Laboratories that run gas chromatographs (GCs) overnight lose time because the injector's turret holds only a few vials. They need an automatic sample changer: a tray for 100 vials that carries each one to the turret and back. Bench space is short, so it mounts on the GC's top and hangs over its side.

Staff fill vials at the bench in batches of 25. Some samples are cooled or warmed while they wait, from the laboratory's water circulator. Whatever holds the vials is washed in warm water; the rest is wiped with 70% ethanol. Condensate must not reach the electronics, and a power cut must not drop a vial.

The GC offers three M4 holes. From hole A, with x inward from the GC's side and y along it, B is at (−8, 220) and C at (74, 109) mm. The side face is at x = −48. The turret's transfer pocket is at (0, 90), 20 mm deep, with its floor 55 mm above the GC's top.

The maker builds laboratory instruments and assembles them by hand. Its mould tools take slides only square to each other.

| Need | Target or limit |
|---|---|
| Volume | 3,000 a year |
| Vials | 100, size 12 × 32 mm, 11 mm crimp cap |
| One move, tray to turret | 10 s at most |
| Height above GC's top | 190 mm at most |
| Overhang past GC's side, moving parts anywhere | 370 mm at most |
| Empty mass | 3.5 kg at most |
| Supply, from the GC | 24 V, 15 W at most |
| Person leaning on outer edge | 100 N, no lasting bend |
| Tempering water | 5 to 60 °C, 0.3 bar, 7 mm bore hose |
| Force to release a batch | 12 N at most |
| Works cost | €450 at most |

The designer's answer:

**What hanging off the GC does to the loads**

The tray's centre lies outside the GC, so its weight and any lean try to lift the innermost screw. I put the centre 180 mm from hole A's line. The two nearer feet then act as a pivot 176 mm from the centre, and hole C is 78 mm beyond them. Empty mass is 2.9 kg; 100 vials at 4 g and about 0.7 litre of water bring the weight to about 39 N. With 100 N on the far rim, hole C holds (100 × 324 + 39 × 176) / 78 = 503 N. This sizes the frame.

I also allow a hand resting on the moving arm with 30 N.

**Where 100 vials can go**

| Choice | Alternative | Why the alternative loses |
|---|---|---|
| Five circles of 20 pockets | One circle of 100 | 100 × 14.5 / π = 462 mm across, beyond the overhang limit |
| Fixed tray, turning arm | Turning tray, fixed arm | The water hoses would have to turn too |
| Arm that turns and reaches | Gantry over a 10 × 10 grid | With 22 mm between rows to let the jaws in, two guided strokes of about 185 and 200 mm, one riding on the other; the arm slides 125 mm |
| Sprung jaws, closed by the arm's swing | Motorised jaws | A fourth drive and its leads, against the cost aim |
| Gripper alone lifts | Whole arm lifts | The drive would also lift the reach motor and the slide |

The pockets lie at radii of 72 to 130 mm in a 300 mm dish. Four identical racks of 25 match the bench batches and need one pair of moulds.

**Turning without winding up the cable**

A NEMA 17 stepper drives the hub through a toothed belt, 20 to 90 teeth. The 4.5:1 reduction lets a 4 W motor do the work. A sixteenth step is 1.8 / 16 / 4.5 = 0.025°, or 0.06 mm at the outer pocket.

The arm's cable rises through a hollow spindle with a 14 mm bore. Stop teeth limit the turn to 356°, and the dead angle falls between two rows. The price is little spare angle: about 0.1° at each end when the nearest rows are served. That is under 0.1 mm at the stop teeth, which casting and moulding can use up, so the teeth must be made narrower before release.

**Reaching the turret**

Two 6 mm rods slide in dry bushes on a pedestal. The rear rod floats sideways in slots, so only the front one guides. A belt clamped to the pedestal pulls the arm along. The turret pocket is 180 mm from the centre; the vial axis can reach 191 mm.

**A lift that holds without power**

The stroke is 40 mm, and every extra millimetre would add to the height. A lifted vial's base clears the standing caps by 5.5 mm.

A two-start screw of 2 mm lead gives 0.1 mm a step. At 500 steps a second a stroke takes 0.8 s, and a move needs four, so 3.2 s. A 1 mm lead would take 6.4 s of the 10 s allowed. Even without friction, 1 N of hanging weight turns the screw with only 1 × 2 / 2π = 0.3 N mm. Thread friction and the motor's detent should hold that.

**Gripping with no motor**

The jaws come down between two rows and swing onto the vial's neck. The neck spreads a sprung finger, which closes behind it, and the cap hangs on two ledges. The spring gives 0.69 N/mm × 4.8 mm = 3.3 N at 12.5 mm above the pivot, so about 1.3 N at the jaw, 31.5 mm below it. A vial weighs 0.04 N. To let go, the arm lowers the vial into a pocket, whose wall holds it while the jaws swing off. A feeler on the cap tells the controller that a vial is there.

**Water beside the samples, but not on the circuit**

Each rack is a hollow polypropylene box with water round its pocket walls. Top and floor are welded ultrasonically, with a stud under every pocket against the pressure. The hose barbs point along the rack's sides, square to each other, because the mould's slides must.

The racks stand on 1 mm feet, so condensate runs under them to a drain. A dam 5.5 mm high on the frame's deck guards the central openings over the electronics.

Hooks hold each rack's inner corners and a snap tab its outer edge. The tab's arch thins from 2 mm at the root to 1.4 mm, and its upright is 1.05 mm thick, which spreads the bending.

**Materials and processes for 3,000 a year**

| Pieces | Material | Process, and what it asks |
|---|---|---|
| Frame | Aluminium A380 | Die-cast, bored, powder-coated; even walls, draft |
| Turntable, pedestal | Aluminium A380 | Die-cast; fits machined in one set-up |
| Dish and four covers | PC-ABS | Moulded; thin even walls |
| Rack tops and floors | PP | Moulded, welded; tongue and studs oversize to melt |
| Arm chassis | PBT-GF30 | Moulded; fits drilled and reamed |
| Carriage, gripper body, finger, feeler, belt clamp, large pulley | Acetal | Moulded; low friction |
| Hose clip | PA6 | Moulded |
| Spindle, rods | Stainless 303 | Turned; guide rods ground |
| Bearing spacer | Aluminium 6061-T6 | Turned from tube |
| Bottom and motor plates | Galvanised steel | Laser-cut, flat |
| Springs | Stainless 304 | Coiled |
| Two circuit boards | FR4 | Etched, reflowed |

A moulded frame would be cheaper, but the mounting arm sees about 75 MPa, well above what PC-ABS carries. Folded steel would need the bearing tower, bosses and dam welded on. Casting gives them in one shot.

Motors, lead screw and nut, belts, small pulleys, 6804 bearings, bushes, slotted sensors, socket and screws are bought.

**Putting it together by hand**

1. Press the bearings into the frame, with the spacer between them; fit the turn motor from below, then the dish.
2. Build turntable, spindle and large pulley; lower them in and secure them with wave washer and circlip.
3. Pass the turn belt over the turntable's ends, tension it in plain view, and fit the hub cover.
4. Build the arm on the bench, with pedestal, rods and gripper. Set it on the hub, run it out, and drive the pedestal's two screws from above.
5. Fit the main board and bottom plate. Weld and leak-test the racks, then snap them in.

**Check against the brief**

| Target | Verdict |
|---|---|
| 3,000 a year | Met in the choice of processes: moulds and dies for the complex pieces |
| 100 vials, 12 × 32 | Met: 4 × 25; pockets taper from 12.4 to about 12.0 mm for an 11.6 mm vial |
| Turret and mounting holes | Met: 11 mm of reach spare; the vial rises 33 mm from a 20 mm pocket |
| 10 s a move | To be tested; lifting takes 3.2 s |
| Height 190 mm | Met: 171 mm |
| Overhang 370 mm | Met: about 335 mm with the arm run right out |
| 3.5 kg | Met: 2.9 kg |
| 24 V, 15 W | Met: 12 W, of which the motors take 4 + 3 + 2.5 = 9.5 W |
| 100 N lean | Frame: met by the sum below, at about half the yield; the first castings get a proof load. Dish: open; its rim stands 29 mm outside its foot ring, and the bending there has still to be worked out |
| Water | To be tested; every rack is leak-tested |
| Release, 12 N | To be tested; estimated at 9 N |
| Vial held in a power cut | To be tested |
| Condensate kept off electronics | To be tested |
| Warm washing, ethanol wipes | To be tested on the moulded parts |
| €450 | Not costed; piece prices and assembly time must be added up before tools are ordered. Served by stepper drives without encoders, sprung jaws and four identical racks |

The lean loads the mounting arm to hole C hardest. The arm's channel has a section modulus of 350 mm³, so without gussets its root would see 503 × 98 / 350 = 141 MPa, and a 4.5 mm tongue at its end about 130 MPa before twist. The alloy yields at about 160 MPa. That margin is too thin where a break would drop the tray.

So a gusset stands over each wall of the arm. The most stressed place is then where the gussets run out, with 503 × 44 / 350 = 63 MPa. The tongue is 6.5 mm thick, which gives 503 × 13 / (15 × 6.5² / 6) = 62 MPa. The screw sits 8.5 mm beside the middle of both; with that twist the arm sees about 75 MPa and the tongue about 77 MPa. The tongue is thicker than the walls round it and may hide pores, so the first castings get a proof load of 150 N on the far rim.

Two more points stay open, from the close pitch and the snap tab. The opened finger may brush a neighbouring cap as the jaws overrun, which must be tried; if it does, the finger needs a thinner tip or the jaws less than their 1.2 mm of overrun. The tab strains an estimated 1.5% when fully pressed, so first samples must be cycled; should they crack, the arch has to be longer.

design.py (build123d, millimetres) builds the pieces and their assembly, and ends with product, the parts list, where each made piece names the folder of its shop programs. Its other words: bodies: what moves as one, the first standing still; joins: how the copies of a body hold; joints: a tree, each at 0 in the pose drawn; after: joints that move first; loose: taken away before the rest moves; stops: copies that meet at the end of a range; couples: gears, screws, belts and cables; followers: pushed along until they touch; springs: their two ends; cables: drawn only; order: each copy with the way it comes from, and how far; show: about six seconds of the product at work; stands: false if it is held, hung or bolted down; mounted: what a wall, door or bench holds; in_place: wound, tied or threaded where it sits; limbs: a latch, tab or flap that bends as part of its piece; yearly: how many are made in a year; spec: the ratings, loads, sizes and flows of such a product; turn: leaves its place by turning. Part 1 of 3:

FILE: design.py
"""Robotic 100-vial tray for a gas chromatograph: the arm turns, reaches and lifts over four racks."""
from functools import cache
from math import acos, asin, atan2, cos, degrees, pi, radians, sin, sqrt, tan

from build123d import *


XY, XZ, YZ, CUT, KEEP = Plane.XY, Plane.XZ, Plane.YZ, Mode.SUBTRACT, Mode.INTERSECT
UP, DOWN, FRONT, REAR, LEFT, RIGHT = (0, 0, 1), (0, 0, -1), (0, -1, 0), (0, 1, 0), (-1, 0, 0), (1, 0, 0)
AXIS = [(0, 0)]
SHUT_OFF, INSIDE_R = 3, 1  # draft where a tool's halves shut on each other; radius between moulded walls


def polar(r, *angles):
    return [(r * cos(radians(a)), r * sin(radians(a))) for a in angles]


# Frame, die-cast; the die's small corner radii are left out
DECK, PAN_D, PAN_LOW, FRAME_T, FRAME_DRAFT = 42, 299, 33, 3, 0.8
NEAR, FAR, BOX_X, LEG_X, LEG_LOW, LEDGE_X, LEDGE_Z, EAVE = -109.5, 137.5, 129, 211, 7, 156, 22, 35
BOX_PLAN = [(-15, NEAR), (LEG_X + 6, NEAR), (LEG_X, FAR), (16, FAR), (16, 125), (-15, 125)]
BAY_PLAN = [(120, -31), (201, -104), (270, -111), (270, 134), (185, 134), (110, 59)]
TIP_PLAN = [(205, -103), (235, -110.5), (235, 140), (201, 132)]  # bevels the inner corner of each leg's tip, where the parting steps down
SLOPE_X, SLOPE, WELL_D = 135, 20, 112
MOUNTS, MOUNT_TOP, EYE = [(180, -90), (172, 130)], 31, (254, 19)  # clearance for the GC's three M4 screws
BEAM_Y, BEAM_X, BEAM_T, EYE_TOP = (20, 35), 241, 4, 12  # the middle arm, and the top of the tongue and eye at its end
SOCKET_X, SOCKET_W, SOCKET_H, VENT_D = 100, 26, 15, 4
VENTS = [(38 + 8 * i, 5 + 7 * row) for row, count in enumerate((10, 6, 6)) for i in range(count)]
CLIP_AT = (116, 117)
PLATE_Z, PLATE_T, PLATE_SCREWS = 2.6, 1, [(-3, -98), (117, -98), (117, 20), (-3, 113), (-44, 0)]
BOARD_Z, BOARD_T, BOARD_BOX = 10.4, 1.6, (30, 123, 36, 132)
BOARD_SCREWS = [(x, y) for x in (35, 118.5) for y in (41, 127)]
MAIN_PLUGS, PLUG_INSET, LEAD_HOLE = {"turn motor": 50, "turn home": 66, "arm": 90}, 6, polar(30, 75)[0]
PEG_SETBACK, PEG_D = 9.5, 2.5  # the socket's two locating pegs
SOCKET_PEGS = [(SOCKET_X + x, FAR - PEG_SETBACK) for x in (-8, 8)]
DAM_D, DAM_TOP, SHAFT_HOLE = 75.7, 47.5, 9  # keeps water from the deck's openings, and centres the dish
TOWER_D, TOWER_LOW, BEARING_D, BEARING_Z, BEARING_W = 38, 30, 32, (33, 53), 7  # 6804 bearings
SEAT_D, SEAT_LEAD, LIP_D, TOWER_TOP, KEEPERS = BEARING_D - 0.02, 0.8, BEARING_D - 3, BEARING_Z[1] + BEARING_W, polar(19.4, 90, 270)

# Dish and the four racks that snap into it
DISH_D, FLOOR, RIM, WALL, BOSS_D, BOSS_TOP = 300, 47, 55, 2.5, 112, 80
SLOT_R, SLOT_W, SLOT_L, ROWS, HOOK_Z, KERB_TOP, DIVIDER_W = 145.2, 3.4, 13, 20, 62, FLOOR + 5, 4
DRAIN, DISH_SCREWS = (0, 132.5), polar(48.5, 60, 180, 300)
RACK_R, RACK_TOP, WELD, FLANGE_T, SKIN, RACK_GAP = (60.5, 138.5), 77, 59.5, 1.5, 1.4, 2.6
POCKET_D, MOUTH_D, POCKET_LOW = 12.4, 16.2, 54  # takes the 12 x 32 vial
CUP_LOW, RACK_FEET, RACK_BASE = POCKET_LOW - 1 - SKIN, 1, 2
POCKET_R = [72 + 14.5 * i for i in range(5)]
ROW_ANGLES = [360 / ROWS * i for i in range(-2, 3)]
POCKETS = [p for r in POCKET_R for p in polar(r, *ROW_ANGLES)]
BARB_ANGLE, BARB_Z, BARB_L, BARB_BORE = 26, 66, 15, 4.2  # for hose of 7 bore
BARB_WAY = 45  # along the rack's sides instead of radial, as a mould's slides run square to each other
BARBS = [Location((*polar(RACK_R[1], side * BARB_ANGLE)[0], BARB_Z), side * BARB_WAY) for side in (-1, 1)]
TONGUE, STUD_D, WELD_DEPTH, FLASH_TRAP, WELD_BITE = (-0.7, 0.3), 4, 0.9, 0.3, 0.15  # ultrasonic shear joints
TAB_ROOT, TAB_TOP, TAB_W, TAB_KNEE, TAB_FOOT = RACK_R[1] + 1.8, 64, 13, 144.3, 57.2
ROOT_T, TAB_T = 2, 1.05  # the tab's arch thins from its root, so that it strains evenly
THUMB, THUMB_GAP = (149.9, 59.4), 1.1
SLOT_OUT = SLOT_R + SLOT_W / 2
TAB_OUT, CATCH_Z, CATCH, CATCH_W, CATCH_RAKE = SLOT_OUT - 0.25, RIM - 3.2, 1.25, 7, 20  # catch and rim are raked, so that a pull draws them together

# Turn drive
REACH_TEETH, TURN_TEETH, LARGE_TEETH, PITCH, BELT_W, BELT_T = 16, 20, 90, 2, 6, 0.65  # GT2; 6.6 teeth of the turn pulley are in mesh
REACH_R, TURN_R, LARGE_R = (teeth * PITCH / (2 * pi) - 0.254 for teeth in (REACH_TEETH, TURN_TEETH, LARGE_TEETH))
TURN_X, TURN_BELT_Z, PULLEY_TOP, FLAG_Z, FLAG_R, HOME_ANGLE = 44.3, 57.5, 68.5, 52.5, 34.7, 90
MOTOR_Z, MOTOR_PLATE_T, TURN_TENSION = 35, 2, 1
TURN_SCREWS = [(x, y) for x in (-15.5, 15.5) for y in (-15.5, 15.5)]  # NEMA 17
TENSION_SCREWS = [(x, y) for x in (-12, 12) for y in (-27, 27)]
SPINDLE_D, SPINDLE_BORE, TABLE_D, TABLE_W, TABLE_Z, TABLE_TOP, HUB_END, REGISTER_D = 20, 14, 106, 36, 82, 85, 23.6, 26
PULLEY_SCREWS, HUB_SCREWS = polar(18, 60, 180, 300), [(-42, 0), (46, -14), (46, 14)]
STOP_R, STOP_Z, TURN_END, DISH_TOOTH, TABLE_TOOTH = 39, 79, 300.2, 2.1, 1.7  # the stop teeth's widths in degrees
TURN_RANGE = (TURN_END - 360 + DISH_TOOTH + TABLE_TOOTH, TURN_END)  # the dead angle lies between two rows of pockets
STOP_ANGLE = TURN_END - 180 + (DISH_TOOTH + TABLE_TOOTH) / 2
SENSOR_W, SENSOR_T, SENSOR_LUG, SENSOR_REACH = 9, 5, 5.2, 10.5
HOME_SCREW = polar(FLAG_R - 3.5 + SENSOR_REACH, HOME_ANGLE)[0]

# Hub and arm
HUB_Z, SHOULDER, CHANNEL_Z, CHANNEL_Y, COVER = 81, (104.5, 94.5), 95.5, 17.7, 2
ARM_Y, ARM_LOW, ARM_NOSE, SEAM = 17, 98, -80, 0.15
ARM_SIDE = [(ARM_NOSE, ARM_LOW), (129.5, ARM_LOW), (126, 149), (77, 149), (73.5, 138.5), (-41, 138.5), (-47, 175), (ARM_NOSE, 175)]
COVER_SCREWS = [(122, 118), (-31, 129), (-53, 157.5)]
REACH_MOTOR = (100.5, 128.5)

# Reach and lift drives
ROD_D, ROD_Y, ROD_Z, ROD_FLOAT, BUSH_D, BUSH_L, LUG_X, LUG_TOP = 6, 7.5, 103, 0.4, 8, 4, (-25, 16), 108.5
FOOT_Z, FOOT_TOP, CLAMP_SCREW = 90, 94, (LUG_X[0], 0.5)
FOOT_PLAN = [(-29, -15.5), (20, -15.5), (25, -9.5), (50.5, -9.5), (50.5, 9.5), (25, 9.5), (20, 15.5), (-29, 15.5)]
FOOT_SCREWS, FOOT_PEGS = [(34, 0), (45, 0)], [(LUG_X[0] - 1, y) for y in (-9, 9)]  # the screws lie open when the arm is run out
RODS = [(-ROD_Y, ROD_Z), (ROD_Y, ROD_Z)]
SUPPORT_X, SUPPORT_T, GROOVE_D, GROOVE_W, ROD_END, ROD_PLAY = (-56, 124), 4, 4, 0.8, 1, 0.3
ROD_L = SUPPORT_X[1] - SUPPORT_X[0] + 2 * (GROOVE_W + ROD_END + ROD_PLAY)
WEB_FRONT, WEB_REAR, WEB_MID, BELT_Y, IDLER = -5.5, -2.5, -4, -9.7, (REACH_MOTOR[0] - 157, REACH_MOTOR[1])
EARS = polar(21.9, 35, 215)  # round NEMA 14
EAR_SCREWS, EAR_SEAT, TENSION = [(REACH_MOTOR[0] + x, REACH_MOTOR[1] + z) for x, z in EARS], WEB_FRONT + 1.3, 1.5
REACH_RANGE, REACH_FLAG_Y, REACH_SENSOR, LIFT_SENSOR = (-101, 24), 3, (-43, 123.5), (-51.5, 165)
# A flat cable, 8 wide, rolls at R10 between the pedestal's bridge and the chassis's roof; its bend stays 35 clear of the reach motor.
FLEX_Y, FLEX_FOLD, ROOF_X, ROOF_Z, BRIDGE_T = 8.5, 5, (-20, 46), 129, 1.3
LINK_BOX, LINK_Y, LINK_SCREWS = (46.5, 79, 117, 135.5), 0.5, [(50, 120.2), (75.5, 126.3)]
LINK_PLUGS = {"reach home": (50.5, 132.4), "lift home": (61, 132.4), "vial": (71.5, 132.4), "base": (56, 125.2), "lift motor": (58.5, 120.1), "reach motor": (68.5, 120.1)}
LIFT_X, LEAD_D, LEAD, LEAD_STARTS, STROKE, NUT_W, NUT_H = -67.5, 4, 2, 2, 40, 7, 5
CARRIAGE_TOP, CARRIAGE_H, SLEEVE_D, SLEEVE_L, SHELF_T, LEAD_NOTCH = 170, 9, 5.8, 19.5, 2.5, (-50, 140)
SHELF_Z, GUIDE_LOW = CARRIAGE_TOP - CARRIAGE_H - STROKE - SHELF_T, CARRIAGE_TOP - SLEEVE_L - STROKE - SHELF_T
GUIDE_D, GUIDE_L, GUIDES = 3, CARRIAGE_TOP + SHELF_T - GUIDE_LOW, [(6.8, 11.2), (-6.5, -10.5)]  # from the lead screw: the sleeve's rod and the fork's
GUIDE_RODS = [(LIFT_X + x, y) for x, y in GUIDES]
LIFT_CAN, LIFT_EARS, LIFT_BOSS = 20, polar(12.5, 120, 300), 6  # can motor
LIFT_SCREWS = [(LIFT_X + x, y) for x, y in LIFT_EARS]

# Gripper: x from the vial's axis, z from the underside of the jaws
GRIP_X, GRIP_Z, VIAL_Y, NECK_D = -89.5, 117.5, -14.5, 8.5  # takes the crimp 11 neck
BACK_IN, BACK_OUT, HOOD_OUT, HOOD_T, FINGER_IN, FINGER_OUT = 6.5, 8.9, -6.3, 1.5, -7.9, -9.6
JAW_CHEEK, JAW_TIP, FINGER_CHEEK, FINGER_TIP, LEDGE_T = 6.2, 7.2, -5.3, -6.45, 2  # the jaws take caps of 11 to 12, and taper to pass their neighbours
HOOD_BOX, HOOD_SCREWS = (-20, 14, 27.5, 54.5), [(-11, 49.5), (8.5, 32.5)]
HOOD_TONGUE, HOOD_PIP = (-7, 3, 23.5, HOOD_BOX[2] + 0.5), (-18.5, -14.5, HOOD_BOX[3] - 0.5, HOOD_BOX[3] + 1.3)
NECK_Z, NECK_BAR, NECK_KEY = CARRIAGE_TOP - CARRIAGE_H / 2 - GRIP_Z, 4.6, 1
NECK_SCREWS = [(y, NECK_Z) for y in (-6.5, -0.5)]
FINGER_PIVOT, PIVOT_D, FEELER_PIVOT, VIAL_SENSOR_ANGLE = (-2.5, 32.5), 2, (-6, 31.5), 51
JAW_SPRING_AT, JAW_SPRING_X, FEELER_SPRING_Y, FEELER_SPRING_Z = (-16, 45), 2.3, (-14, -7), 39.2
JAW_SPRING = dict(wire=0.4, outer=4, active_coils=7, free_length=15, fitted_length=JAW_SPRING_X - FINGER_IN)
FEELER_SPRING = dict(wire=0.2, outer=2.6, active_coils=10, free_length=8.6, fitted_length=FEELER_SPRING_Y[1] - FEELER_SPRING_Y[0])
LEAD_OUT, SENSOR_LEAD = (NECK_SCREWS[0][0], NECK_Z + 3.5), 1.2  # slots grip the vial sensor's lead; 45 of it hangs free between carriage and chassis
PILOT, PILOT_29, CAST_PILOT, CAST_PILOT_29 = 1.8, 2.4, 1.9, 2.6  # for 2.2 and 2.9 thread-forming screws, in plastic and in aluminium

# Seats of the sensors for turn, reach, lift and vial: z along the screw, x toward the fork
VIAL_WAY = Vector(0, *polar(1, VIAL_SENSOR_ANGLE)[0])
SENSOR_SEATS = [Plane((*HOME_SCREW, FLAG_Z - SENSOR_W / 2), (*polar(-1, HOME_ANGLE)[0], 0), UP),
                Plane((REACH_SENSOR[0], REACH_FLAG_Y - SENSOR_W / 2, REACH_SENSOR[1]), DOWN, REAR),
                Plane((LIFT_SENSOR[0], WEB_REAR, LIFT_SENSOR[1]), LEFT, REAR),
                Plane(Vector(SENSOR_W / 2, *FEELER_PIVOT) + VIAL_WAY * (11 + SENSOR_REACH), -VIAL_WAY, LEFT)]


def outline(points, r=0, inset=0):
    with BuildSketch() as sketch:
        Polygon(*points, align=None)
        if inset:
            offset(amount=-inset, kind=Kind.INTERSECTION)
        if r:
            fillet(sketch.vertices(), r)
    return sketch.sketch


def rect(u0, u1, v0, v1, r=0):
    return outline([(u0, v0), (u1, v0), (u1, v1), (u0, v1)], r)


def discs(spots, d):
    with BuildSketch() as sketch:
        with Locations(*spots):
            Circle(d / 2)
    return sketch.sketch


def slots(spots, d, travel):
    with BuildSketch() as sketch:
        with Locations(*spots):
            SlotCenterToCenter(2 * travel, d)
    return sketch.sketch


def tooth(inner, outer, degrees_wide, angle):
    return outline(polar(inner, angle + degrees_wide / 2, angle - degrees_wide / 2) + polar(outer, angle - degrees_wide / 2, angle + degrees_wide / 2))


def pad(plane, sketch, start, end, draft=0, mode=Mode.ADD):
    """Extrudes a sketch from start to end on the axis square to its plane; the sides lean in by draft."""
    axis, solids = Vector(*map(abs, plane.z_dir)), []
    way = axis * (end - start)
    for face in sketch.faces():
        solid = Solid.extrude(Pos(axis * start) * plane.location * face, way)
        sides = [f for f in solid.faces() if abs(f.normal_at().dot(axis)) < 0.5]
        solids.append(solid.draft(sides, Plane(axis * start, z_dir=way), draft) if draft else solid)
    return add(solids, mode=mode)


def spun(profile, mode=Mode.ADD):
    """Revolves (radius, z) points about z."""
    return revolve(XZ * outline(profile), Axis.Z, mode=mode)


def drilled(holes):
    """Cuts holes (mouth, direction, size, depth), each with the drill's point."""
    drills = []
    for at, along, d, depth in holes:
        with BuildPart() as drill:
            spun([(0, 0), (d / 2, 0), (d / 2, depth), (0, depth + 0.3 * d)])
        drills.append(Plane(at, z_dir=along) * drill.part)
    add(drills, mode=CUT)


def cradle(seat, base):
    """A pad with two cheeks that keep a sensor from turning on its screw."""
    with Locations(seat):
        pad(XY, rect(-2.3, 3.4, -3.8, 3.8), -base, 2.5)
        pad(XY, rect(-2.3, 3.4, -SENSOR_T / 2, SENSOR_T / 2), 0, 2.5, mode=CUT)
        pad(XY, discs(AXIS, PILOT), 0, -5.5, mode=CUT)


def slope_z(x):
    return DECK - (x - SLOPE_X) * tan(radians(SLOPE))


def box_plan(inset):
    with BuildSketch() as plan:
        add(outline(BOX_PLAN, inset=inset))
        Circle(WELL_D / 2 - inset)
        fillet(plan.vertices().filter_by(lambda v: v.X < BOX_X), 2)
    return plan.sketch


@cache
def pan(t):
    with BuildPart() as drum:
        pad(XY, discs(AXIS, PAN_D - 2 * t), -1, DECK - t, FRAME_DRAFT)
        fillet(drum.edges().sort_by(Axis.Z)[-1], 1.5)
    return drum.part


@cache
def frame_form(t):
    """Box and legs: their outside, or the room within walls t thick."""
    with BuildPart() as trim:
        pad(XY, outline(BAY_PLAN, inset=-t), -1, DECK + 1, -FRAME_DRAFT)
        pad(XY, rect(0, LEDGE_X - t, NEAR, FAR), -2, LEDGE_Z - t, FRAME_DRAFT, CUT)
        pad(XZ, outline([(100, slope_z(100) - t), (280, slope_z(280) - t), (280, 60)]), -160, 160)
        for y, out in ((NEAR, -1), (FAR, 1)):
            pad(YZ, outline([(y + out * 2.5, EAVE - 2 - t), (y - out * 8.5, DECK + 2 - t), (y + out * 2.5, DECK + 2)]), -20, LEG_X - 20)
        add(pan(t), mode=CUT)
    with BuildPart() as form:
        pad(XY, box_plan(0.8 * t), -bool(t), DECK - t, FRAME_DRAFT if t else -FRAME_DRAFT)
        add(trim.part, mode=CUT)
    return form.part


@cache
def beam_form(t):
    """The middle arm, or the channel under it."""
    with BuildPart() as beam:
        pad(XY, rect(LEDGE_X - 5, BEAM_X - t, BEAM_Y[0] + t, BEAM_Y[1] - t), LEG_LOW - t, LEDGE_Z - t, 1.5)
        chamfer(beam.edges().group_by(Axis.Z)[-1].sort_by(Axis.X)[-1], 5 - t / 2)
        fillet(beam.edges().filter_by(lambda e: e.center().Z > LEDGE_Z - t - 3 and e.center().X > LEDGE_X and abs(e.center().Y - sum(BEAM_Y) / 2) > 1), 1)
    return beam.part


def rear_openings():
    with BuildSketch() as openings:
        add(rect(SOCKET_X - SOCKET_W / 2, SOCKET_X + SOCKET_W / 2, BOARD_Z + BOARD_T - 0.3, BOARD_Z + BOARD_T + SOCKET_H, 0.8))
        add(discs(VENTS, VENT_D))
    return openings.sketch


def shaft_bay(wide):
    """Runs out from the axis round the turn motor's shaft."""
    return slots([(TURN_X / 2, 0)], wide, TURN_X / 2)


@cache
def frame_casting():
    under = DECK - FRAME_T
    with BuildPart() as room:
        add(frame_form(FRAME_T))
        pad(XY, discs(MOUNTS[:1], 10.4) + Location(MOUNTS[1], 90) * slots([(4, 0)], 10.4, 4), -1, DECK, -FRAME_DRAFT, CUT)
        pad(XY, rect(BOX_X - 2.4, BOX_X, NEAR, FAR), 0, DECK, -FRAME_DRAFT, CUT)
        pad(XY, rect(BOX_X - 1, BOX_X + 3, 64, 70), LEDGE_Z - FRAME_T, DECK, -FRAME_DRAFT, CUT)  # blunts the wedge between box and pan
        for y in (BEAM_Y[0], BEAM_Y[1] - BEAM_T):
            pad(XY, rect(BOX_X - 1, LEDGE_X, y, y + BEAM_T), LEG_LOW, DECK, -FRAME_DRAFT, CUT)  # the middle arm's walls run on to the box
        pad(XY, rect(MOUNTS[1][0], 183, 129, FAR), -1, DECK, mode=CUT)  # fills the wedge beside the rear boss
    with BuildPart() as frame:
        add(pan(0))
        split(bisect_by=XY.offset(PAN_LOW))
        add(pan(FRAME_T), mode=CUT)
        with PolarLocations(0, 5, 120, 150):
            pad(XY, rect(50, PAN_D / 2 - 2, -1, 1), under + 1, PAN_LOW + 1, 1)  # ribs
        add(frame_form(0))
        pad(XY, outline(TIP_PLAN), LEG_LOW, DECK, -SHUT_OFF, CUT)
        pad(XY, rect(-16.5, -13, 123, 140), under + 1, 0, FRAME_DRAFT)  # fin beside the drain
        pad(XY, discs(MOUNTS, 12), LEG_LOW, MOUNT_TOP, FRAME_DRAFT)
        add(beam_form(0))
        add(room.part, mode=CUT)
        pad(XZ, outline([(BOX_X, -1), (BOX_X + 0.2, LEG_LOW), (280, LEG_LOW), (280, -1)]), -160, 160, mode=CUT)
        add(beam_form(BEAM_T), mode=CUT)
        with BuildPart(mode=Mode.PRIVATE) as gusset:
            pad(XY, rect(143, 212, 21.2, 24.5) + rect(143, 212, 30.5, 33.8), LEDGE_Z - 1, DECK, 1.5)  # one over each wall of the arm
            pad(XZ, outline([(145, DECK - 1), (210, LEDGE_Z), (210, 0), (145, 0)]), 15, 40, mode=KEEP)
            add(pan(1), mode=CUT)
        add(gusset.part)
        pad(XY, rect(BEAM_X - 2, 260, *BEAM_Y, 1), LEG_LOW, EYE_TOP, 1.5)
        pad(XY, rect(BEAM_X - 3, 260, *BEAM_Y, 1), LEG_LOW, LEG_LOW - 1.5, 1.5)
        pad(XZ, outline([(BEAM_X - 2, EYE_TOP - 1), (259, EYE_TOP - 1), (259, EYE_TOP + 0.5), (BEAM_X - 2, EYE_TOP + 4)]), 31, 33.5)
        pad(XY, discs([EYE], 15), LEG_LOW, EYE_TOP, 1.5)
        pad(XY, rect(189, 191.5, 131.5, 136), LEG_LOW, 20, FRAME_DRAFT)
        pad(XY, discs([*MOUNTS, EYE], 10), LEG_LOW + 0.5, LEG_LOW - 3, 2)  # feet on the GC
        pad(XY, discs([EYE], 5), EYE_TOP, 0, -3, CUT)
        pad(XY, discs(MOUNTS, 4.8), MOUNT_TOP - 3, 0, -2, CUT)
        pad(XY, discs(MOUNTS, 8.2), MOUNT_TOP - 3, DECK, -3, CUT)
        pad(XZ, rear_openings(), FAR - 4.5, FAR + 1, -1, CUT)
        # dam, bearing tower, bosses and openings of the deck
        pad(XY, discs(AXIS, DAM_D) + shaft_bay(SHAFT_HOLE + 4.4), DECK, DAM_TOP, 1)
        pad(XY, discs(AXIS, DAM_D - 4.4), DECK, DAM_TOP, -2, CUT)
        pad(XY, discs(AXIS, TOWER_D) + discs(KEEPERS, 6.2), DECK, TOWER_TOP, 0.5)
        pad(XY, discs(AXIS, TOWER_D), under, TOWER_LOW, 1.5)
        for spots, z in ((PLATE_SCREWS, PLATE_Z + PLATE_T), (BOARD_SCREWS, BOARD_Z + BOARD_T)):
            pad(XY, discs(spots, 5.8), z, under, -0.5)
            pad(XY, discs(spots, CAST_PILOT_29), z, z + 9.5, 0.5, CUT)
        pad(XY, discs(DISH_SCREWS, 6.2), DECK, FLOOR - WALL, 2)
        for spots, z in ((DISH_SCREWS, FLOOR - WALL), ([CLIP_AT], DECK)):
            pad(XY, discs(spots, 6.2), under, z - 9.5, 1.5)
            pad(XY, discs(spots, CAST_PILOT_29), z, z - 7.8, 0.5, CUT)
        pad(XY, discs(KEEPERS, CAST_PILOT_29), TOWER_TOP, TOWER_TOP - 10, 0.5, CUT)
        pad(XY, discs([(TURN_X, 0)], SHAFT_HOLE) + discs([DRAIN], 9.5) + discs([LEAD_HOLE], 9), under, DAM_TOP, -2, CUT)
        with Locations((TURN_X, 0)):
            pad(XY, discs(TENSION_SCREWS, 6.2), under, MOTOR_Z + MOTOR_PLATE_T, 2)
            pad(XY, discs(TENSION_SCREWS, 6.2), DECK, DECK + 2, 2)
            pad(XY, discs(TENSION_SCREWS, CAST_PILOT_29), MOTOR_Z + MOTOR_PLATE_T, DECK + 2, 0.5, CUT)
        pad(XY, discs(AXIS, BEARING_D - 2), BEARING_Z[0] + 0.5, TOWER_TOP, -1.5, CUT)
    return frame.part


def make_frame():
    with BuildPart() as frame:
        add(frame_casting())
        pad(XY, discs(AXIS, SEAT_D), BEARING_Z[0], TOWER_TOP, mode=CUT)
        pad(XY, discs(AXIS, SEAT_D), TOWER_TOP - SEAT_LEAD, TOWER_TOP, -30, CUT)
        pad(XY, discs(AXIS, LIP_D), TOWER_LOW, TOWER_TOP, mode=CUT)
    return frame.part


def make_bottom_plate():
    with BuildPart() as plate:
        pad(XY, box_plan(FRAME_T + 0.2) & rect(-99, BOX_X - FRAME_T - 0.2, -199, 199), 0, PLATE_T)
        pad(XY, discs(PLATE_SCREWS, 3.4), 0, PLATE_T, mode=CUT)
    return plate.part


def make_motor_plate():
    with BuildPart() as plate:
        pad(XY, rect(-21, 21, -32, 32, 3), 0, MOTOR_PLATE_T)
        pad(XY, discs(AXIS, 22.4) + discs(TURN_SCREWS, 3.4) + slots(TENSION_SCREWS, 3.4, TURN_TENSION), 0, MOTOR_PLATE_T, mode=CUT)
    return plate.part


CLIP_UNDER = [(-11, 0), (9, 0), (13, 5.5), (19, 4.2)]


def make_hose_clip():  # a tube or lead of 5 snaps in under its nose
    with BuildPart() as clip:
        pad(XY, rect(-10, 18, -5, 5, 1), 0, 9, 1)
        pad(XZ, outline([*CLIP_UNDER, (19, 7), (11.5, 8.5), (7.5, 3), (-11, 3)], 1), -6, 6, mode=KEEP)
        pad(XY, discs(AXIS, 3.4), 0, 3, mode=CUT)
    return clip.part


def arc_strip(inner, outer, wide):
    return (discs(AXIS, 2 * outer) - discs(AXIS, 2 * inner)) & rect(0, outer + 1, -wide / 2, wide / 2)


def hook_window(mode):
    """The core under a hook; above the kerb it shuts on the cavity."""
    window = arc_strip(BOSS_D / 2 - 1, 60.5, 14.8)
    pad(XY, window, KERB_TOP, FLOOR - WALL, -0.5, mode)
    pad(XY, window, KERB_TOP, HOOK_Z, SHUT_OFF, mode)


def stop_room():
    """The hollow under the turn stop."""
    return Rot(0, 0, STOP_ANGLE) * rect(STOP_R + 1.8, BOSS_D / 2 - 2.4, -4.2, 4.2, 1)


def rake(run):
    return run * tan(radians(CATCH_RAKE))


def make_dish():
    r, boss, low, bore = DISH_D / 2, BOSS_D / 2, FLOOR - WALL, DAM_D / 2 + 0.15
    with BuildPart() as dish:
        with BuildSketch(XZ) as section:
            Polygon((bore, low), (r - 7.4, low), (r - 6.9, RIM - 2.3), (r - 1.7, RIM - 2.3), (r - 1.55, FLOOR - 1), (r, FLOOR - 1), (r - 0.2, RIM), (r - 9, RIM),
                    (r - 9.7, FLOOR), (boss + 0.6, FLOOR), (boss, BOSS_TOP), (boss - 1.8, BOSS_TOP), (boss - 2.3, FLOOR), (bore, FLOOR), align=None)
            fillet(section.vertices().filter_by(lambda v: v.Y == RIM), 0.8)
            fillet(section.vertices().filter_by(lambda v: v.Y == FLOOR and v.X > 50), 1.2)
            fillet(section.vertices().filter_by(lambda v: abs(v.Y - RIM + 2.3) < 0.01), INSIDE_R)  # under the rim
        revolve()
        with PolarLocations(0, 4):
            pad(XY, rect(SLOT_R, TAB_OUT + CATCH + 0.2, -CATCH_W / 2 - 1, CATCH_W / 2 + 1), CATCH_Z - 1, RIM - 2.3, mode=CUT)  # room for the catch's tip
            pad(XZ, outline([(SLOT_OUT, RIM - 2.3 - rake(1)), (SLOT_OUT, RIM), (r - 1, RIM + 2.2), (r - 0.4, RIM + 2.2), (r - 0.4, RIM - 2.3), (SLOT_OUT + 1, RIM - 2.3)]),
                -SLOT_L / 2 - 0.7, SLOT_L / 2 + 0.7)  # leads a rack's catch into the slot, and hooks it
        with PolarLocations(SLOT_R, ROWS):
            pad(XY, rect(-SLOT_W / 2, SLOT_W / 2, -SLOT_L / 2, SLOT_L / 2), RIM - 2.3 - INSIDE_R, RIM, mode=CUT)
        with BuildPart(mode=Mode.PRIVATE) as divider:
            pad(XY, rect(73, 130, -DIVIDER_W / 2, DIVIDER_W / 2, 0.8), FLOOR, FLOOR + 10, 1)
            pad(XZ, outline([(125, FLOOR + 10), (131, FLOOR + 10), (131, FLOOR + 4)]), -DIVIDER_W, DIVIDER_W, mode=CUT)
            pad(XY, arc_strip(boss - 1, boss + 1, 28), FLOOR, WELD, 1)
            pad(XY, arc_strip(boss - 1, 61.8, 17), FLOOR, KERB_TOP, 1)  # kerb round the window
        with BuildPart(mode=Mode.PRIVATE) as hook:
            with BuildSketch(XZ) as bead:
                Polygon((boss - 1, HOOK_Z), (59.9, HOOK_Z), (59.9, HOOK_Z + 1.4), (58, HOOK_Z + 3.2), (boss - 1, HOOK_Z + 3.2), align=None)
                fillet(bead.vertices().filter_by(lambda v: v.X > boss and v.Y > HOOK_Z), 1.5)
            revolve()
            pad(XY, rect(0, r, -6.8, 6.8), HOOK_Z, BOSS_TOP, 1, KEEP)
        with PolarLocations(0, 4, 45):
            add(divider.part)
            hook_window(CUT)
            add(hook.part)
        fillet(dish.edges().filter_by(lambda e: abs(e.center().Z - FLOOR) < 0.01 and 70 < e.center().project_to_plane(XY).length < 131), INSIDE_R)  # roots of the dividers
        pad(XY, discs([DRAIN], 8.4), low, 18, 0.6)
        pad(XY, discs([DRAIN], 4.6), FLOOR, 18, 0.5, CUT)
        # foot ring, open to let water off the deck away from the box; turn stop, sensor seat and screw holes
        pad(XY, discs(AXIS, 241.5) - discs(AXIS, 238.5) - [Rot(0, 0, a) * rect(100, r, -20, 20) for a in (90, 135, 180, 225)], low, DECK)
        with PolarLocations(0, 1, STOP_ANGLE):
            pad(XY, rect(STOP_R - 0.3, r, -6.2, 6.2, 1) & discs(AXIS, BOSS_D - 2.6), FLOOR - 1, STOP_Z, 0.5)
        fillet(dish.edges(Select.NEW).filter_by(lambda e: e.center().Z < STOP_Z - 1), INSIDE_R)
        pad(XY, tooth(STOP_R + 0.5, TABLE_D / 2 + 0.3, DISH_TOOTH, STOP_ANGLE), STOP_Z, TABLE_Z - 0.6)
        pad(XY, stop_room(), low, STOP_Z - 2, 0.5, CUT)
        fillet(dish.edges(Select.LAST).group_by(Axis.Z)[-1], 0.6)
        pad(XY, discs([HOME_SCREW], 5.5), DECK + 0.5, low)
        cradle(SENSOR_SEATS[0], 1)
        pad(XY, discs(DISH_SCREWS, 3.4) + shaft_bay(17), DECK, FLAG_Z, mode=CUT)
    return dish.part


def quadrant(inset, inner=0):
    """A rack's plan, about +x."""
    corner = (RACK_GAP + inset) * sqrt(2)
    with BuildSketch() as plan:
        Circle(RACK_R[1] - inset)
        Circle(RACK_R[0] + inset + inner, mode=CUT)
        Polygon((corner, 0), (corner + 200, -200), (corner + 200, 200), align=None, mode=KEEP)
        fillet(plan.vertices(), max(1.5 - inset, 0.6))
    return plan.sketch


def seam(bite=0):
    """The plan of the tongue that the floor is welded by."""
    return quadrant(TONGUE[0] - bite) - quadrant(TONGUE[1] + bite)


TAB_TIP, TAB_LEG, TAB_NOSE = CATCH_Z - 2.6, TAB_OUT - 1.5, TAB_OUT - 0.3


def barb_bore(mode):
    pad(YZ, discs(AXIS, BARB_BORE), BARB_L, -2.5, 0.5, mode)


def catch_window(low):
    # the catch is cored through a window in the ledge over it
    with BuildPart() as window:
        pad(XY, rect(TAB_OUT - 0.1, TAB_OUT + CATCH + 0.1, -CATCH_W / 2 - 0.1, CATCH_W / 2 + 0.1), CATCH_Z - 0.1, TAB_TOP, -SHUT_OFF)
        pad(XY, rect(TAB_OUT - 0.1, THUMB[0], -TAB_W, TAB_W), low, TAB_TOP, -0.5, KEEP)
    return window.part


def tab_side():
    """Arch and upright are the spring; a fingertip presses the ledge down and in, and the dish's lip stops it from bending too far."""
    wall, upright, foot = RACK_R[1] - 0.8, TAB_KNEE - TAB_T, TAB_KNEE + 0.06
    with BuildSketch() as side:
        Polygon((wall, WELD), (TAB_ROOT, WELD), (TAB_ROOT + 0.1, TAB_TOP - ROOT_T), (upright, TAB_TOP - TAB_T), (foot - TAB_T, TAB_FOOT - 0.9), (TAB_LEG, TAB_FOOT - 1.2),
                (TAB_LEG + 0.1, TAB_TIP), (TAB_NOSE, TAB_TIP), (TAB_OUT - 0.1, TAB_TIP + 0.8), (TAB_OUT, 57.5), (THUMB[0], THUMB[1] - 0.5), (THUMB[0], THUMB[1] + 0.5),
                (foot + THUMB_GAP + 0.06, 60.9), (foot + THUMB_GAP, TAB_FOOT), (foot, TAB_FOOT), (TAB_KNEE, TAB_TOP), (wall, TAB_TOP), align=None)
        fillet(side.vertices().filter_by(lambda v: TAB_TOP - ROOT_T - 0.01 < v.Y < TAB_TOP - 0.01), INSIDE_R)
        fillet(side.vertices().filter_by(lambda v: abs(v.Y - TAB_FOOT) < 0.01), 0.5)
        fillet(side.vertices().group_by(Axis.Y)[-1].sort_by(Axis.X)[-1], 1.2)
    return side.sketch


def make_rack_top():
    r, mouth, deep, floor = POCKET_D / 2, MOUTH_D / 2, RACK_TOP - 5, FLOOR + RACK_FEET + RACK_BASE
    with BuildPart() as cup:
        spun([(0, CUP_LOW), (r + 1.15, CUP_LOW), (r + SKIN, deep - 0.5), (mouth + 1, RACK_TOP - 1), (0, RACK_TOP - 1)])
        pad(XY, discs(AXIS, STUD_D + 2.4) - discs(AXIS, STUD_D), CUP_LOW, floor)  # socket for the floor's stud
    with BuildPart() as pocket:
        spun([(0, POCKET_LOW - 1), (r - 0.18, POCKET_LOW - 1), (r, deep), (mouth, RACK_TOP), (0, RACK_TOP)])
        pad(XY, rect(-r, r, -0.5, 0.5) + rect(-0.5, 0.5, -r, r), POCKET_LOW - 1, POCKET_LOW, mode=CUT)
    with BuildPart() as room:
        pad(XY, quadrant(SKIN - 0.3), WELD, RACK_TOP - SKIN, 1)
        pad(XY, quadrant(-1), FLOOR, WELD)
        with Locations(*POCKETS):
            add(cup.part, mode=CUT)
        ties = [Location(p, a) for a in ROW_ANGLES for p in polar(POCKET_R[-1], a)] + [Location(polar(POCKET_R[0], ROW_ANGLES[end])[0], a) for end, a in ((0, -135), (-1, 135))]
        with Locations(*ties):  # where a cup touches the wall
            pad(XY, rect(0, 9, -4.3, 4.3), RACK_TOP, WELD, 0.6, CUT)
    with BuildPart() as tab:
        pad(XZ, tab_side(), -TAB_W, TAB_W)
        with BuildPart(mode=KEEP):
            for z in (TAB_TIP, TAB_TOP):
                pad(XY, rect(130, 151, -TAB_W / 2, TAB_W / 2), WELD, z, SHUT_OFF)
        add(catch_window(CATCH_Z), mode=CUT)
        tip = TAB_OUT + CATCH
        pad(XZ, outline([(TAB_NOSE, TAB_TIP), (tip, CATCH_Z - 0.1), (tip, CATCH_Z + rake(CATCH)), (TAB_OUT - 0.3, CATCH_Z - rake(0.3))]), -CATCH_W / 2, CATCH_W / 2)
    with BuildPart() as barb:
        crests = [(-9, 3.7), (-9, 4.2), (-4.5, 3.7), (-4.5, 4.2), (0, 3.4), (0, 0)]
        revolve(Pos(BARB_L, 0) * outline([(-BARB_L - 2, 0), (-BARB_L - 2, 3.7), *crests]), Axis.X)
    with BuildPart() as saddles:
        with Locations(*BARBS):
            pad(YZ, outline([(-3.9, WELD - BARB_Z), (3.9, WELD - BARB_Z), (3.75, 0), (-3.75, 0)]), -2, 5)
        pad(XY, discs(AXIS, 2 * TAB_ROOT + 0.2), WELD, BARB_Z, -SHUT_OFF, KEEP)
    with BuildPart() as top:
        pad(XY, quadrant(-0.3), WELD, RACK_TOP, 1)
        pad(XY, quadrant(-1.8, -0.8), WELD, HOOK_Z - 0.5)
        pad(XY, quadrant(0), FLOOR + 1, WELD)
        add([tab.part, saddles.part])
        with Locations(*BARBS):
            add(barb.part)
            barb_bore(CUT)
        add(room.part, mode=CUT)
        with Locations(*POCKETS):
            add(pocket.part, mode=CUT)
        pad(XY, seam(), WELD, WELD + WELD_DEPTH + FLASH_TRAP, mode=CUT)
    return top.part


def make_rack_floor(bite=0):
    """As welded. Tongue and studs are moulded larger by bite a side; this melts, and runs into the traps above them as the flanges meet."""
    under, wide = FLOOR + RACK_FEET, TONGUE[1] - TONGUE[0]
    base, stud = under + RACK_BASE, STUD_D + 2 * bite
    with BuildPart() as floor:
        pad(XY, quadrant(-0.6, 2.4), WELD, under, 0.6)
        pad(XY, quadrant(-1.8, -0.8), WELD - FLANGE_T, WELD)
        pad(XY, quadrant(SKIN - 0.6, 2.4), WELD, base, 0.6, CUT)
        # a stud is welded to each cup against the water's pressure, and feet let condensate pass under
        pad(XY, seam(bite), WELD, WELD + WELD_DEPTH * (wide + 2 * WELD_BITE) / (wide + 2 * bite))
        pad(XY, discs(POCKETS, stud), base, base + (CUP_LOW - FLASH_TRAP - base) * ((STUD_D + 2 * WELD_BITE) / stud) ** 2)
        pad(XY, discs(polar(POCKET_R[0], -27, 27) + polar(POCKET_R[-1], -27, 27), 4), under, FLOOR, 5)
    return floor.part


SPINDLE_LOW, CIRCLIP_Z, CIRCLIP_GROOVE, SPINDLE_HEAD = 29, 31.1, (19, 1.3), (23, 2)  # DIN 471 groove
SPINDLE_SLIP, SPINDLE_PRESS = SPINDLE_D - 0.01, SPINDLE_D + 0.04  # the inner rings slide, so that the wave washer preloads them


def make_spindle():
    r, groove, press, head = SPINDLE_SLIP / 2, CIRCLIP_GROOVE[0] / 2, SPINDLE_PRESS / 2, SPINDLE_HEAD[0] / 2
    top, land = TABLE_TOP + SPINDLE_HEAD[1], CIRCLIP_Z + CIRCLIP_GROOVE[1]
    with BuildPart() as spindle:
        spun([(SPINDLE_BORE / 2, SPINDLE_LOW + 0.5), (SPINDLE_BORE / 2 + 0.5, SPINDLE_LOW), (r - 0.5, SPINDLE_LOW), (r, SPINDLE_LOW + 0.5), (r, CIRCLIP_Z), (groove, CIRCLIP_Z), (groove, land), (r, land),
              (r, TOWER_TOP), (press, TOWER_TOP + 2), (press, TABLE_TOP), (head, TABLE_TOP), (head, top), (SPINDLE_BORE / 2, top)])
    return spindle.part


def tube(outer, inner, length):
    with BuildPart() as ring:
        pad(XY, discs(AXIS, outer) - discs(AXIS, inner), 0, length)
    return ring.part


SPACER = (BEARING_D - 0.2, BEARING_D - 4, BEARING_Z[1] - BEARING_Z[0] - BEARING_W)


def make_spacer():
    return tube(*SPACER)


def make_large_pulley():
    with BuildPart() as pulley:
        pad(XY, discs(AXIS, 2 * LARGE_R), FLAG_Z + 1, FLAG_Z + 8.5)
        with PolarLocations(LARGE_R - 0.15, LARGE_TEETH):
            pad(XY, discs(AXIS, 1.2), FLAG_Z + 1, FLAG_Z + 8.5, mode=CUT)
        pad(XY, discs(AXIS, 2 * LARGE_R + 4), FLAG_Z - 1, FLAG_Z + 1)
        # the flag covers all the turn below home, so the sensor tells which way home lies
        sector = outline([(0, 0), *polar(2 * FLAG_R, HOME_ANGLE, HOME_ANGLE - TURN_RANGE[0] + (DISH_TOOTH + TABLE_TOOTH) / 2)])
        pad(XY, discs(AXIS, 2 * FLAG_R) & sector, FLAG_Z - 1, FLAG_Z + 1)
        pad(XY, discs(AXIS, 2 * LARGE_R - 1.7), FLAG_Z + 8.5, PULLEY_TOP, 1)
        pad(XY, discs(AXIS, 2 * LARGE_R - 5.3), FLAG_Z - 1, PULLEY_TOP - 2.2, 1, CUT)
        fillet(pulley.edges(Select.LAST).sort_by(Axis.Z)[-1], INSIDE_R)
        pad(XY, discs(AXIS, REGISTER_D) + discs(PULLEY_SCREWS, 3.4), FLAG_Z, PULLEY_TOP, mode=CUT)
    return pulley.part


HUB_SEAT, HUB_STOCK = CHANNEL_Z - COVER, 0.4


@cache
def turntable_casting():
    """A beam, so that the belt lies open to hand and eye when it is turned across."""
    with BuildPart() as table:
        pad(XY, (discs(AXIS, TABLE_D) & rect(-60, 60, -TABLE_W / 2, TABLE_W / 2)) + discs(AXIS, TABLE_W + 10), TABLE_Z, TABLE_TOP, 2)
        pad(XY, discs(AXIS, REGISTER_D + 2 * HUB_STOCK), TOWER_TOP - HUB_STOCK, TABLE_Z, -1)
        with PolarLocations(0, 3, 60):
            pad(XY, rect(12, 18, -1, 1), PULLEY_TOP + 1, TABLE_Z, -1.5)
        pad(XY, rect(1.5 - STOP_R, FOOT_SCREWS[0][0] - 3, -1.2, 1.2), TABLE_Z - 7, TABLE_Z, -1.5)
        pad(XY, discs(PULLEY_SCREWS, 5.8), PULLEY_TOP - HUB_STOCK, TABLE_Z, -1.5)
        pad(XY, discs(PULLEY_SCREWS, CAST_PILOT_29 + 0.1), PULLEY_TOP - HUB_STOCK, PULLEY_TOP + 8, 1.2, CUT)
        pad(XY, discs(HUB_SCREWS, 4.6), HUB_SEAT, TABLE_TOP, -1.5)
        pad(XY, discs(FOOT_SCREWS, 8.4) + discs(FOOT_PEGS, 6.4), FOOT_Z, TABLE_TOP, -2)  # the pedestal's four seats lie in one plane
        pad(XY, discs(FOOT_SCREWS, 2.9) + discs(FOOT_PEGS, 3.3), FOOT_Z, TABLE_Z, 2, CUT)
        pad(XY, tooth(STOP_R, TABLE_D / 2 - 0.4, TABLE_TOOTH, 180), TABLE_Z, STOP_Z + 0.6)
        pad(XY, discs(AXIS, SPINDLE_D - 0.5), TOWER_TOP - HUB_STOCK, TABLE_Z, 1.5, CUT)
    return table.part


TABLE_PILOTS = [((*p, HUB_SEAT), DOWN, CAST_PILOT, 8.2) for p in HUB_SCREWS]
HUB_STEPS = [(HUB_END, TOWER_TOP + 1), (REGISTER_D - 0.1, PULLEY_TOP)]  # shoulder for the inner ring; register and seat of the pulley


def make_turntable():
    with BuildPart() as table:
        add(turntable_casting())
        split(bisect_by=XY.offset(TOWER_TOP))
        for d, z in HUB_STEPS:
            pad(XY, discs(AXIS, 2 * REGISTER_D) - discs(AXIS, d), TOWER_TOP, z, mode=CUT)
        pad(XY, discs(AXIS, SPINDLE_D), TOWER_TOP, TABLE_TOP, mode=CUT)
        pad(XY, discs(FOOT_SCREWS, 4), TABLE_Z, FOOT_Z, mode=CUT)
        drilled(TABLE_PILOTS)
    return table.part


LUG_T, CLAMP_PILOT = 5.6, ((*CLAMP_SCREW, LUG_TOP), DOWN, CAST_PILOT, 8.2)


def bridge_window(mode):
    """The room under the bridge, up which the flat cable comes."""
    pad(XY, rect(LUG_X[0] + LUG_T / 2, LUG_X[1] - LUG_T / 2, 4, 13.1), LUG_TOP - BRIDGE_T, FOOT_Z, -SHUT_OFF, mode)


def rod_cores(x, out, mode):
    pad(YZ, discs(RODS, BUSH_D - 0.5), x + out * 3.2, x - out * 3.2, 3, mode)

@cache
def pedestal_casting():
    with BuildPart() as pedestal:
        pad(XY, outline(FOOT_PLAN, 1), FOOT_Z, FOOT_TOP, 2)
        for x in LUG_X:
            pad(XY, rect(x - LUG_T / 2, x + LUG_T / 2, -13, 13, 1), LUG_TOP, FOOT_TOP, -1)
        pad(XY, rect(*LUG_X, -1.2, 1.2), ROD_Z + 2, FOOT_TOP, -1.5)
        pad(XY, rect(*LUG_X, FLEX_Y - 4.2, FLEX_Y + 4.1), LUG_TOP - BRIDGE_T, LUG_TOP)
        pad(XY, rect(14.5, 49.5, -9, -6.6) + rect(14.5, 49.5, 6.6, 9), FOOT_Z, TABLE_TOP + 1, 2)
        pad(XY, discs(FOOT_PEGS, 3.15), FOOT_Z, FOOT_Z - 3, 2)
        pad(XY, discs(FOOT_SCREWS, 4.5), FOOT_Z, FOOT_TOP, -3, CUT)
        bridge_window(CUT)
        for x, out in zip(LUG_X, (-1, 1)):
            rod_cores(x, out, CUT)
    return pedestal.part


def make_pedestal():
    with BuildPart() as pedestal:
        add(pedestal_casting())
        pad(YZ, discs(RODS, BUSH_D), LUG_X[0] - 4, LUG_X[1] + 4, mode=CUT)  # reamed H7 in line
        drilled([CLAMP_PILOT])
    return pedestal.part


@cache
def hub_form(t):
    """The hub cover's outside, or the room within walls t thick."""
    r = BOSS_D / 2
    with BuildPart() as form:
        pad(XY, discs(AXIS, BOSS_D - 2 * t), HUB_Z - t, 110, 1.5)
        roof = [(r + 1, SHOULDER[1] - 0.5 - t), (CHANNEL_Y + 0.3 + t, SHOULDER[0] - 1.3 * t), (CHANNEL_Y + t, CHANNEL_Z - t)]
        pad(YZ, outline([(r + 1, 70), *roof, *[(-y, z) for y, z in roof[::-1]], (-r - 1, 70)]), -r, r, mode=KEEP)
        if t:
            fillet(form.edges().filter_by(lambda e: e.bounding_box().min.Z > HUB_Z), INSIDE_R)
        else:
            fillet([e for f in form.faces() if 0.9 < f.normal_at().Z < 0.99 for e in f.edges()], 0.8)
            fillet(form.edges().filter_by(Axis.X).group_by(Axis.Z)[0], INSIDE_R)  # the channel's corners
    return form.part


def make_hub_cover():
    with BuildPart() as label:
        pad(XY, discs(AXIS, BOSS_D - 7) & rect(-60, 60, -26, 26) - rect(-60, 60, -19.5, 19.5), CHANNEL_Z, 110)
        add(Pos(0, 0, -0.3) * hub_form(0), mode=CUT)
    with BuildPart() as hub:
        add(hub_form(0))
        add([hub_form(COVER), label.part], mode=CUT)
        pad(XY, outline(FOOT_PLAN, 1.5, -0.5) + discs(HUB_SCREWS, 2.6), HUB_Z, CHANNEL_Z, mode=CUT)
    return hub.part


@cache
def cover_form(side, t):
    """Half of the arm (side -1 front, 1 rear), or the room within walls t thick."""
    with BuildPart() as form:
        pad(XZ, outline(ARM_SIDE, 3 - t / 2, t), side * SEAM, side * (ARM_Y - t), 1)
        fillet(form.faces().sort_by(Axis.Y)[-(side > 0)].edges(), 2.4 - t * 0.9)
    return form.part


@cache
def cover_notches(side):
    """Slots for the pedestal and for the carriage's neck."""
    with BuildPart() as notches:
        pad(XZ, rect(-59.5, 126.8, ARM_LOW - 2, ARM_LOW + 3.5), 0, side * 14, SHUT_OFF)
        pad(XZ, rect(ARM_NOSE - 2, ARM_NOSE + 3, ARM_LOW + 3, CARRIAGE_TOP + 1), 0, 3.5 if side > 0 else -9.5, SHUT_OFF)
    return notches.part


def make_front_cover():
    inside = COVER - ARM_Y
    with BuildPart() as cover:
        add(cover_form(-1, 0))
        pad(XZ, discs([REACH_MOTOR], 21), -ARM_Y, -ARM_Y - 3.2, 12)
        fillet(cover.faces().sort_by(Axis.Y)[0].edges(), 0.8)
        add([cover_form(-1, COVER), cover_notches(-1)], mode=CUT)
        # pulley room, bosses and the idler's thrust ring
        pad(XZ, discs([REACH_MOTOR], 17.8), inside, inside - 3.7, 12, CUT)
        pad(XZ, discs(COVER_SCREWS, 5.8), WEB_FRONT, inside - 0.5, -0.6)
        pad(XZ, discs(COVER_SCREWS, PILOT_29), WEB_FRONT, inside, 0.5, CUT)
        pad(XZ, discs([IDLER], 6) - discs([IDLER], 3.2), inside, inside + 1)
    return cover.part


HEAD_SEAT = ARM_Y - 4


def make_rear_cover():
    with BuildPart() as cover:
        add(cover_form(1, 0))
        add([cover_form(1, COVER), cover_notches(1)], mode=CUT)
        pad(XZ, discs(COVER_SCREWS, 6), WEB_REAR, HEAD_SEAT, -0.6)
        pad(XZ, discs(COVER_SCREWS, 8.8), HEAD_SEAT - 1.6, ARM_Y - 1, -1)
        pad(XZ, discs(COVER_SCREWS, 6.2), HEAD_SEAT, ARM_Y, -2, CUT)
        pad(XZ, discs(COVER_SCREWS, 3.2), HEAD_SEAT, WEB_REAR, -0.5, CUT)
    return cover.part


GUIDE_FOOT = (GUIDE_RODS[0][0] - 3, SUPPORT_X[0] - 0.5, GUIDE_LOW, GUIDE_LOW + SHELF_T)
GUIDE_FOOT_Y = GUIDE_RODS[0][1] - 3


def rod_slot():
    """The rear rod floats sideways, so that only the front one guides."""
    return slots([RODS[1]], ROD_D + 0.05, ROD_FLOAT)


@cache
def chassis_moulding():
    nose, tail = SUPPORT_X
    low, top = ROD_Z - ROD_D / 2 - 1.6, (CARRIAGE_TOP, CARRIAGE_TOP + SHELF_T)
    with BuildPart() as chassis:
        pad(XZ, outline([(nose + 1, 112.5), (123, 112.5), (123, 146), (80, 146), (77, 136), (-44, 136), (-49.5, CARRIAGE_TOP + 2), (-61, CARRIAGE_TOP + 2), (-61, SHELF_Z + 0.5), (nose + 1, SHELF_Z + 0.5)]), WEB_FRONT, WEB_REAR)
        supports = rect(nose, nose + SUPPORT_T, low, 113) + rect(tail - SUPPORT_T, tail, low, 113) + rect(tail - 10, tail, LUG_TOP + 2, 113)
        shelf, short_shelf = (rect(LIFT_X - 10.2, x, SHELF_Z, SHELF_Z + SHELF_T) for x in (nose + 1, LIFT_X + 3.4))
        post = rect(nose, nose + SUPPORT_T, 112, SHELF_Z + SHELF_T)
        for frames, y in ((supports + shelf + post, -13.8), (supports + shelf + post, 2), (supports + shelf, 7), (supports + short_shelf, 13.8)):
            pad(XZ, frames, WEB_MID, y, 0.5)
        pad(XZ, rect(GUIDE_FOOT[0], nose + 1, *GUIDE_FOOT[2:]), GUIDE_FOOT_Y, 14.3, 0.5)
        flare, (under, over) = (GUIDE_FOOT_Y - WEB_MID) * tan(radians(SHUT_OFF)), GUIDE_FOOT[2:]
        pad(YZ, outline([(GUIDE_FOOT_Y, under), (GUIDE_FOOT_Y, over), (WEB_MID, over + flare), (WEB_MID, under - flare)]), GUIDE_FOOT[1], nose + 1)
        pad(XY, discs([(LIFT_X, 0)], LIFT_CAN + 0.4), *GUIDE_FOOT[2:], mode=CUT)
        for x0, x1, y in ((LIFT_X - 9.3, -51.5, WEB_FRONT), (LIFT_X - 9.3, LIFT_X, -13.8), (LIFT_X - 9.3, -51.5, 3), (LIFT_X - 3.5, -51.5, 14.2)):
            pad(XZ, rect(x0, x1, *top), WEB_MID, y, 0.5)
        pad(XZ, rect(*ROOF_X, ROOF_Z, ROOF_Z + 1.9), WEB_REAR, 14.2, 0.5)  # the flat cable lies under it, all other leads above
        pad(XZ, discs([IDLER], 6.4), WEB_REAR, 0, 1)
        pad(XZ, discs(LINK_SCREWS, 5), WEB_REAR, LINK_Y, 1)
        pad(XZ, discs([LIFT_SENSOR], 5), WEB_FRONT, WEB_FRONT - 2.5, 1)
        cradle(SENSOR_SEATS[1], 1.5)
        cradle(SENSOR_SEATS[2], 0.5)
        pad(XZ, discs(LINK_SCREWS, PILOT) + discs([IDLER], 2.6) + discs(COVER_SCREWS, 3.2), -9, 5, mode=CUT)
        pad(XZ, slots([REACH_MOTOR], 16.2, TENSION) + slots(EAR_SCREWS, 3.2, TENSION), WEB_FRONT, WEB_REAR, mode=CUT)  # to tension the belt
        pad(XZ, slots([(LEAD_NOTCH[0] + 4, LEAD_NOTCH[1])], SENSOR_LEAD, 4), WEB_FRONT, WEB_REAR, mode=CUT)
        for x, z in EAR_SCREWS:
            pad(XZ, rect(x - 4.6, x + 4.6, z - 5.5, z + 5.5, 1), WEB_FRONT, EAR_SEAT, mode=CUT)
        pad(YZ, rod_slot(), nose - 0.2, tail + 0.2, mode=CUT)
    return chassis.part


# Jig-drilled holes: mouth, direction, size, depth
CHASSIS_HOLES = ([((x, *RODS[0]), (way, 0, 0), ROD_D + 0.03, SUPPORT_T) for x, way in zip(SUPPORT_X, (1, -1))]
                 + [((*p, CARRIAGE_TOP + SHELF_T), DOWN, d, SHELF_T) for p, d in (((LIFT_X, 0), LEAD_D + 0.5), *[(p, GUIDE_D + 0.03) for p in GUIDE_RODS])]
                 + [((*p, z), UP, GUIDE_D - 0.03, SHELF_T) for p, z in zip(GUIDE_RODS, (GUIDE_LOW, SHELF_Z))]
                 + [((*p, SHELF_Z), UP, d, SHELF_T) for p, d in (((LIFT_X, 0), LIFT_BOSS + 0.1), *[(p, 2.2) for p in LIFT_SCREWS])]
                 + [((IDLER[0], WEB_FRONT, IDLER[1]), REAR, 3, -WEB_FRONT)])


def make_chassis():
    with BuildPart() as chassis:
        add(chassis_moulding())
        drilled(CHASSIS_HOLES)
    return chassis.part


def make_rod():
    with BuildPart() as rod:
        pad(XY, discs(AXIS, ROD_D), 0, ROD_L)
        chamfer(rod.edges().filter_by(GeomType.CIRCLE), 0.3)
        for z in (ROD_END, ROD_L - ROD_END - GROOVE_W):
            pad(XY, discs(AXIS, ROD_D + 1) - discs(AXIS, GROOVE_D), z, z + GROOVE_W, mode=CUT)
    return rod.part


def make_guide_rod():
    with BuildPart() as rod:
        pad(XY, discs(AXIS, GUIDE_D), 0, GUIDE_L)
        chamfer(rod.edges().filter_by(GeomType.CIRCLE), 0.3)
    return rod.part


CLAMP_TEETH, CLAMP_BELT = 5, REACH_MOTOR[1] - REACH_R - LUG_TOP
CLAMP_X = (0.8, 1.2 + CLAMP_TEETH * PITCH)  # both ends lie between two teeth


def belt_slot():
    """The toothed slot that takes the belt's lower run; the chassis's web keeps it in."""
    with BuildSketch() as slot:
        add(rect(CLAMP_X[0] - 1, CLAMP_X[1] + 1, CLAMP_BELT - BELT_T - 0.1, CLAMP_BELT + 0.04))
        with Locations((sum(CLAMP_X) / 2, CLAMP_BELT + 0.2)), GridLocations(PITCH, 0, CLAMP_TEETH, 1):
            Circle(0.6)
    return slot.sketch
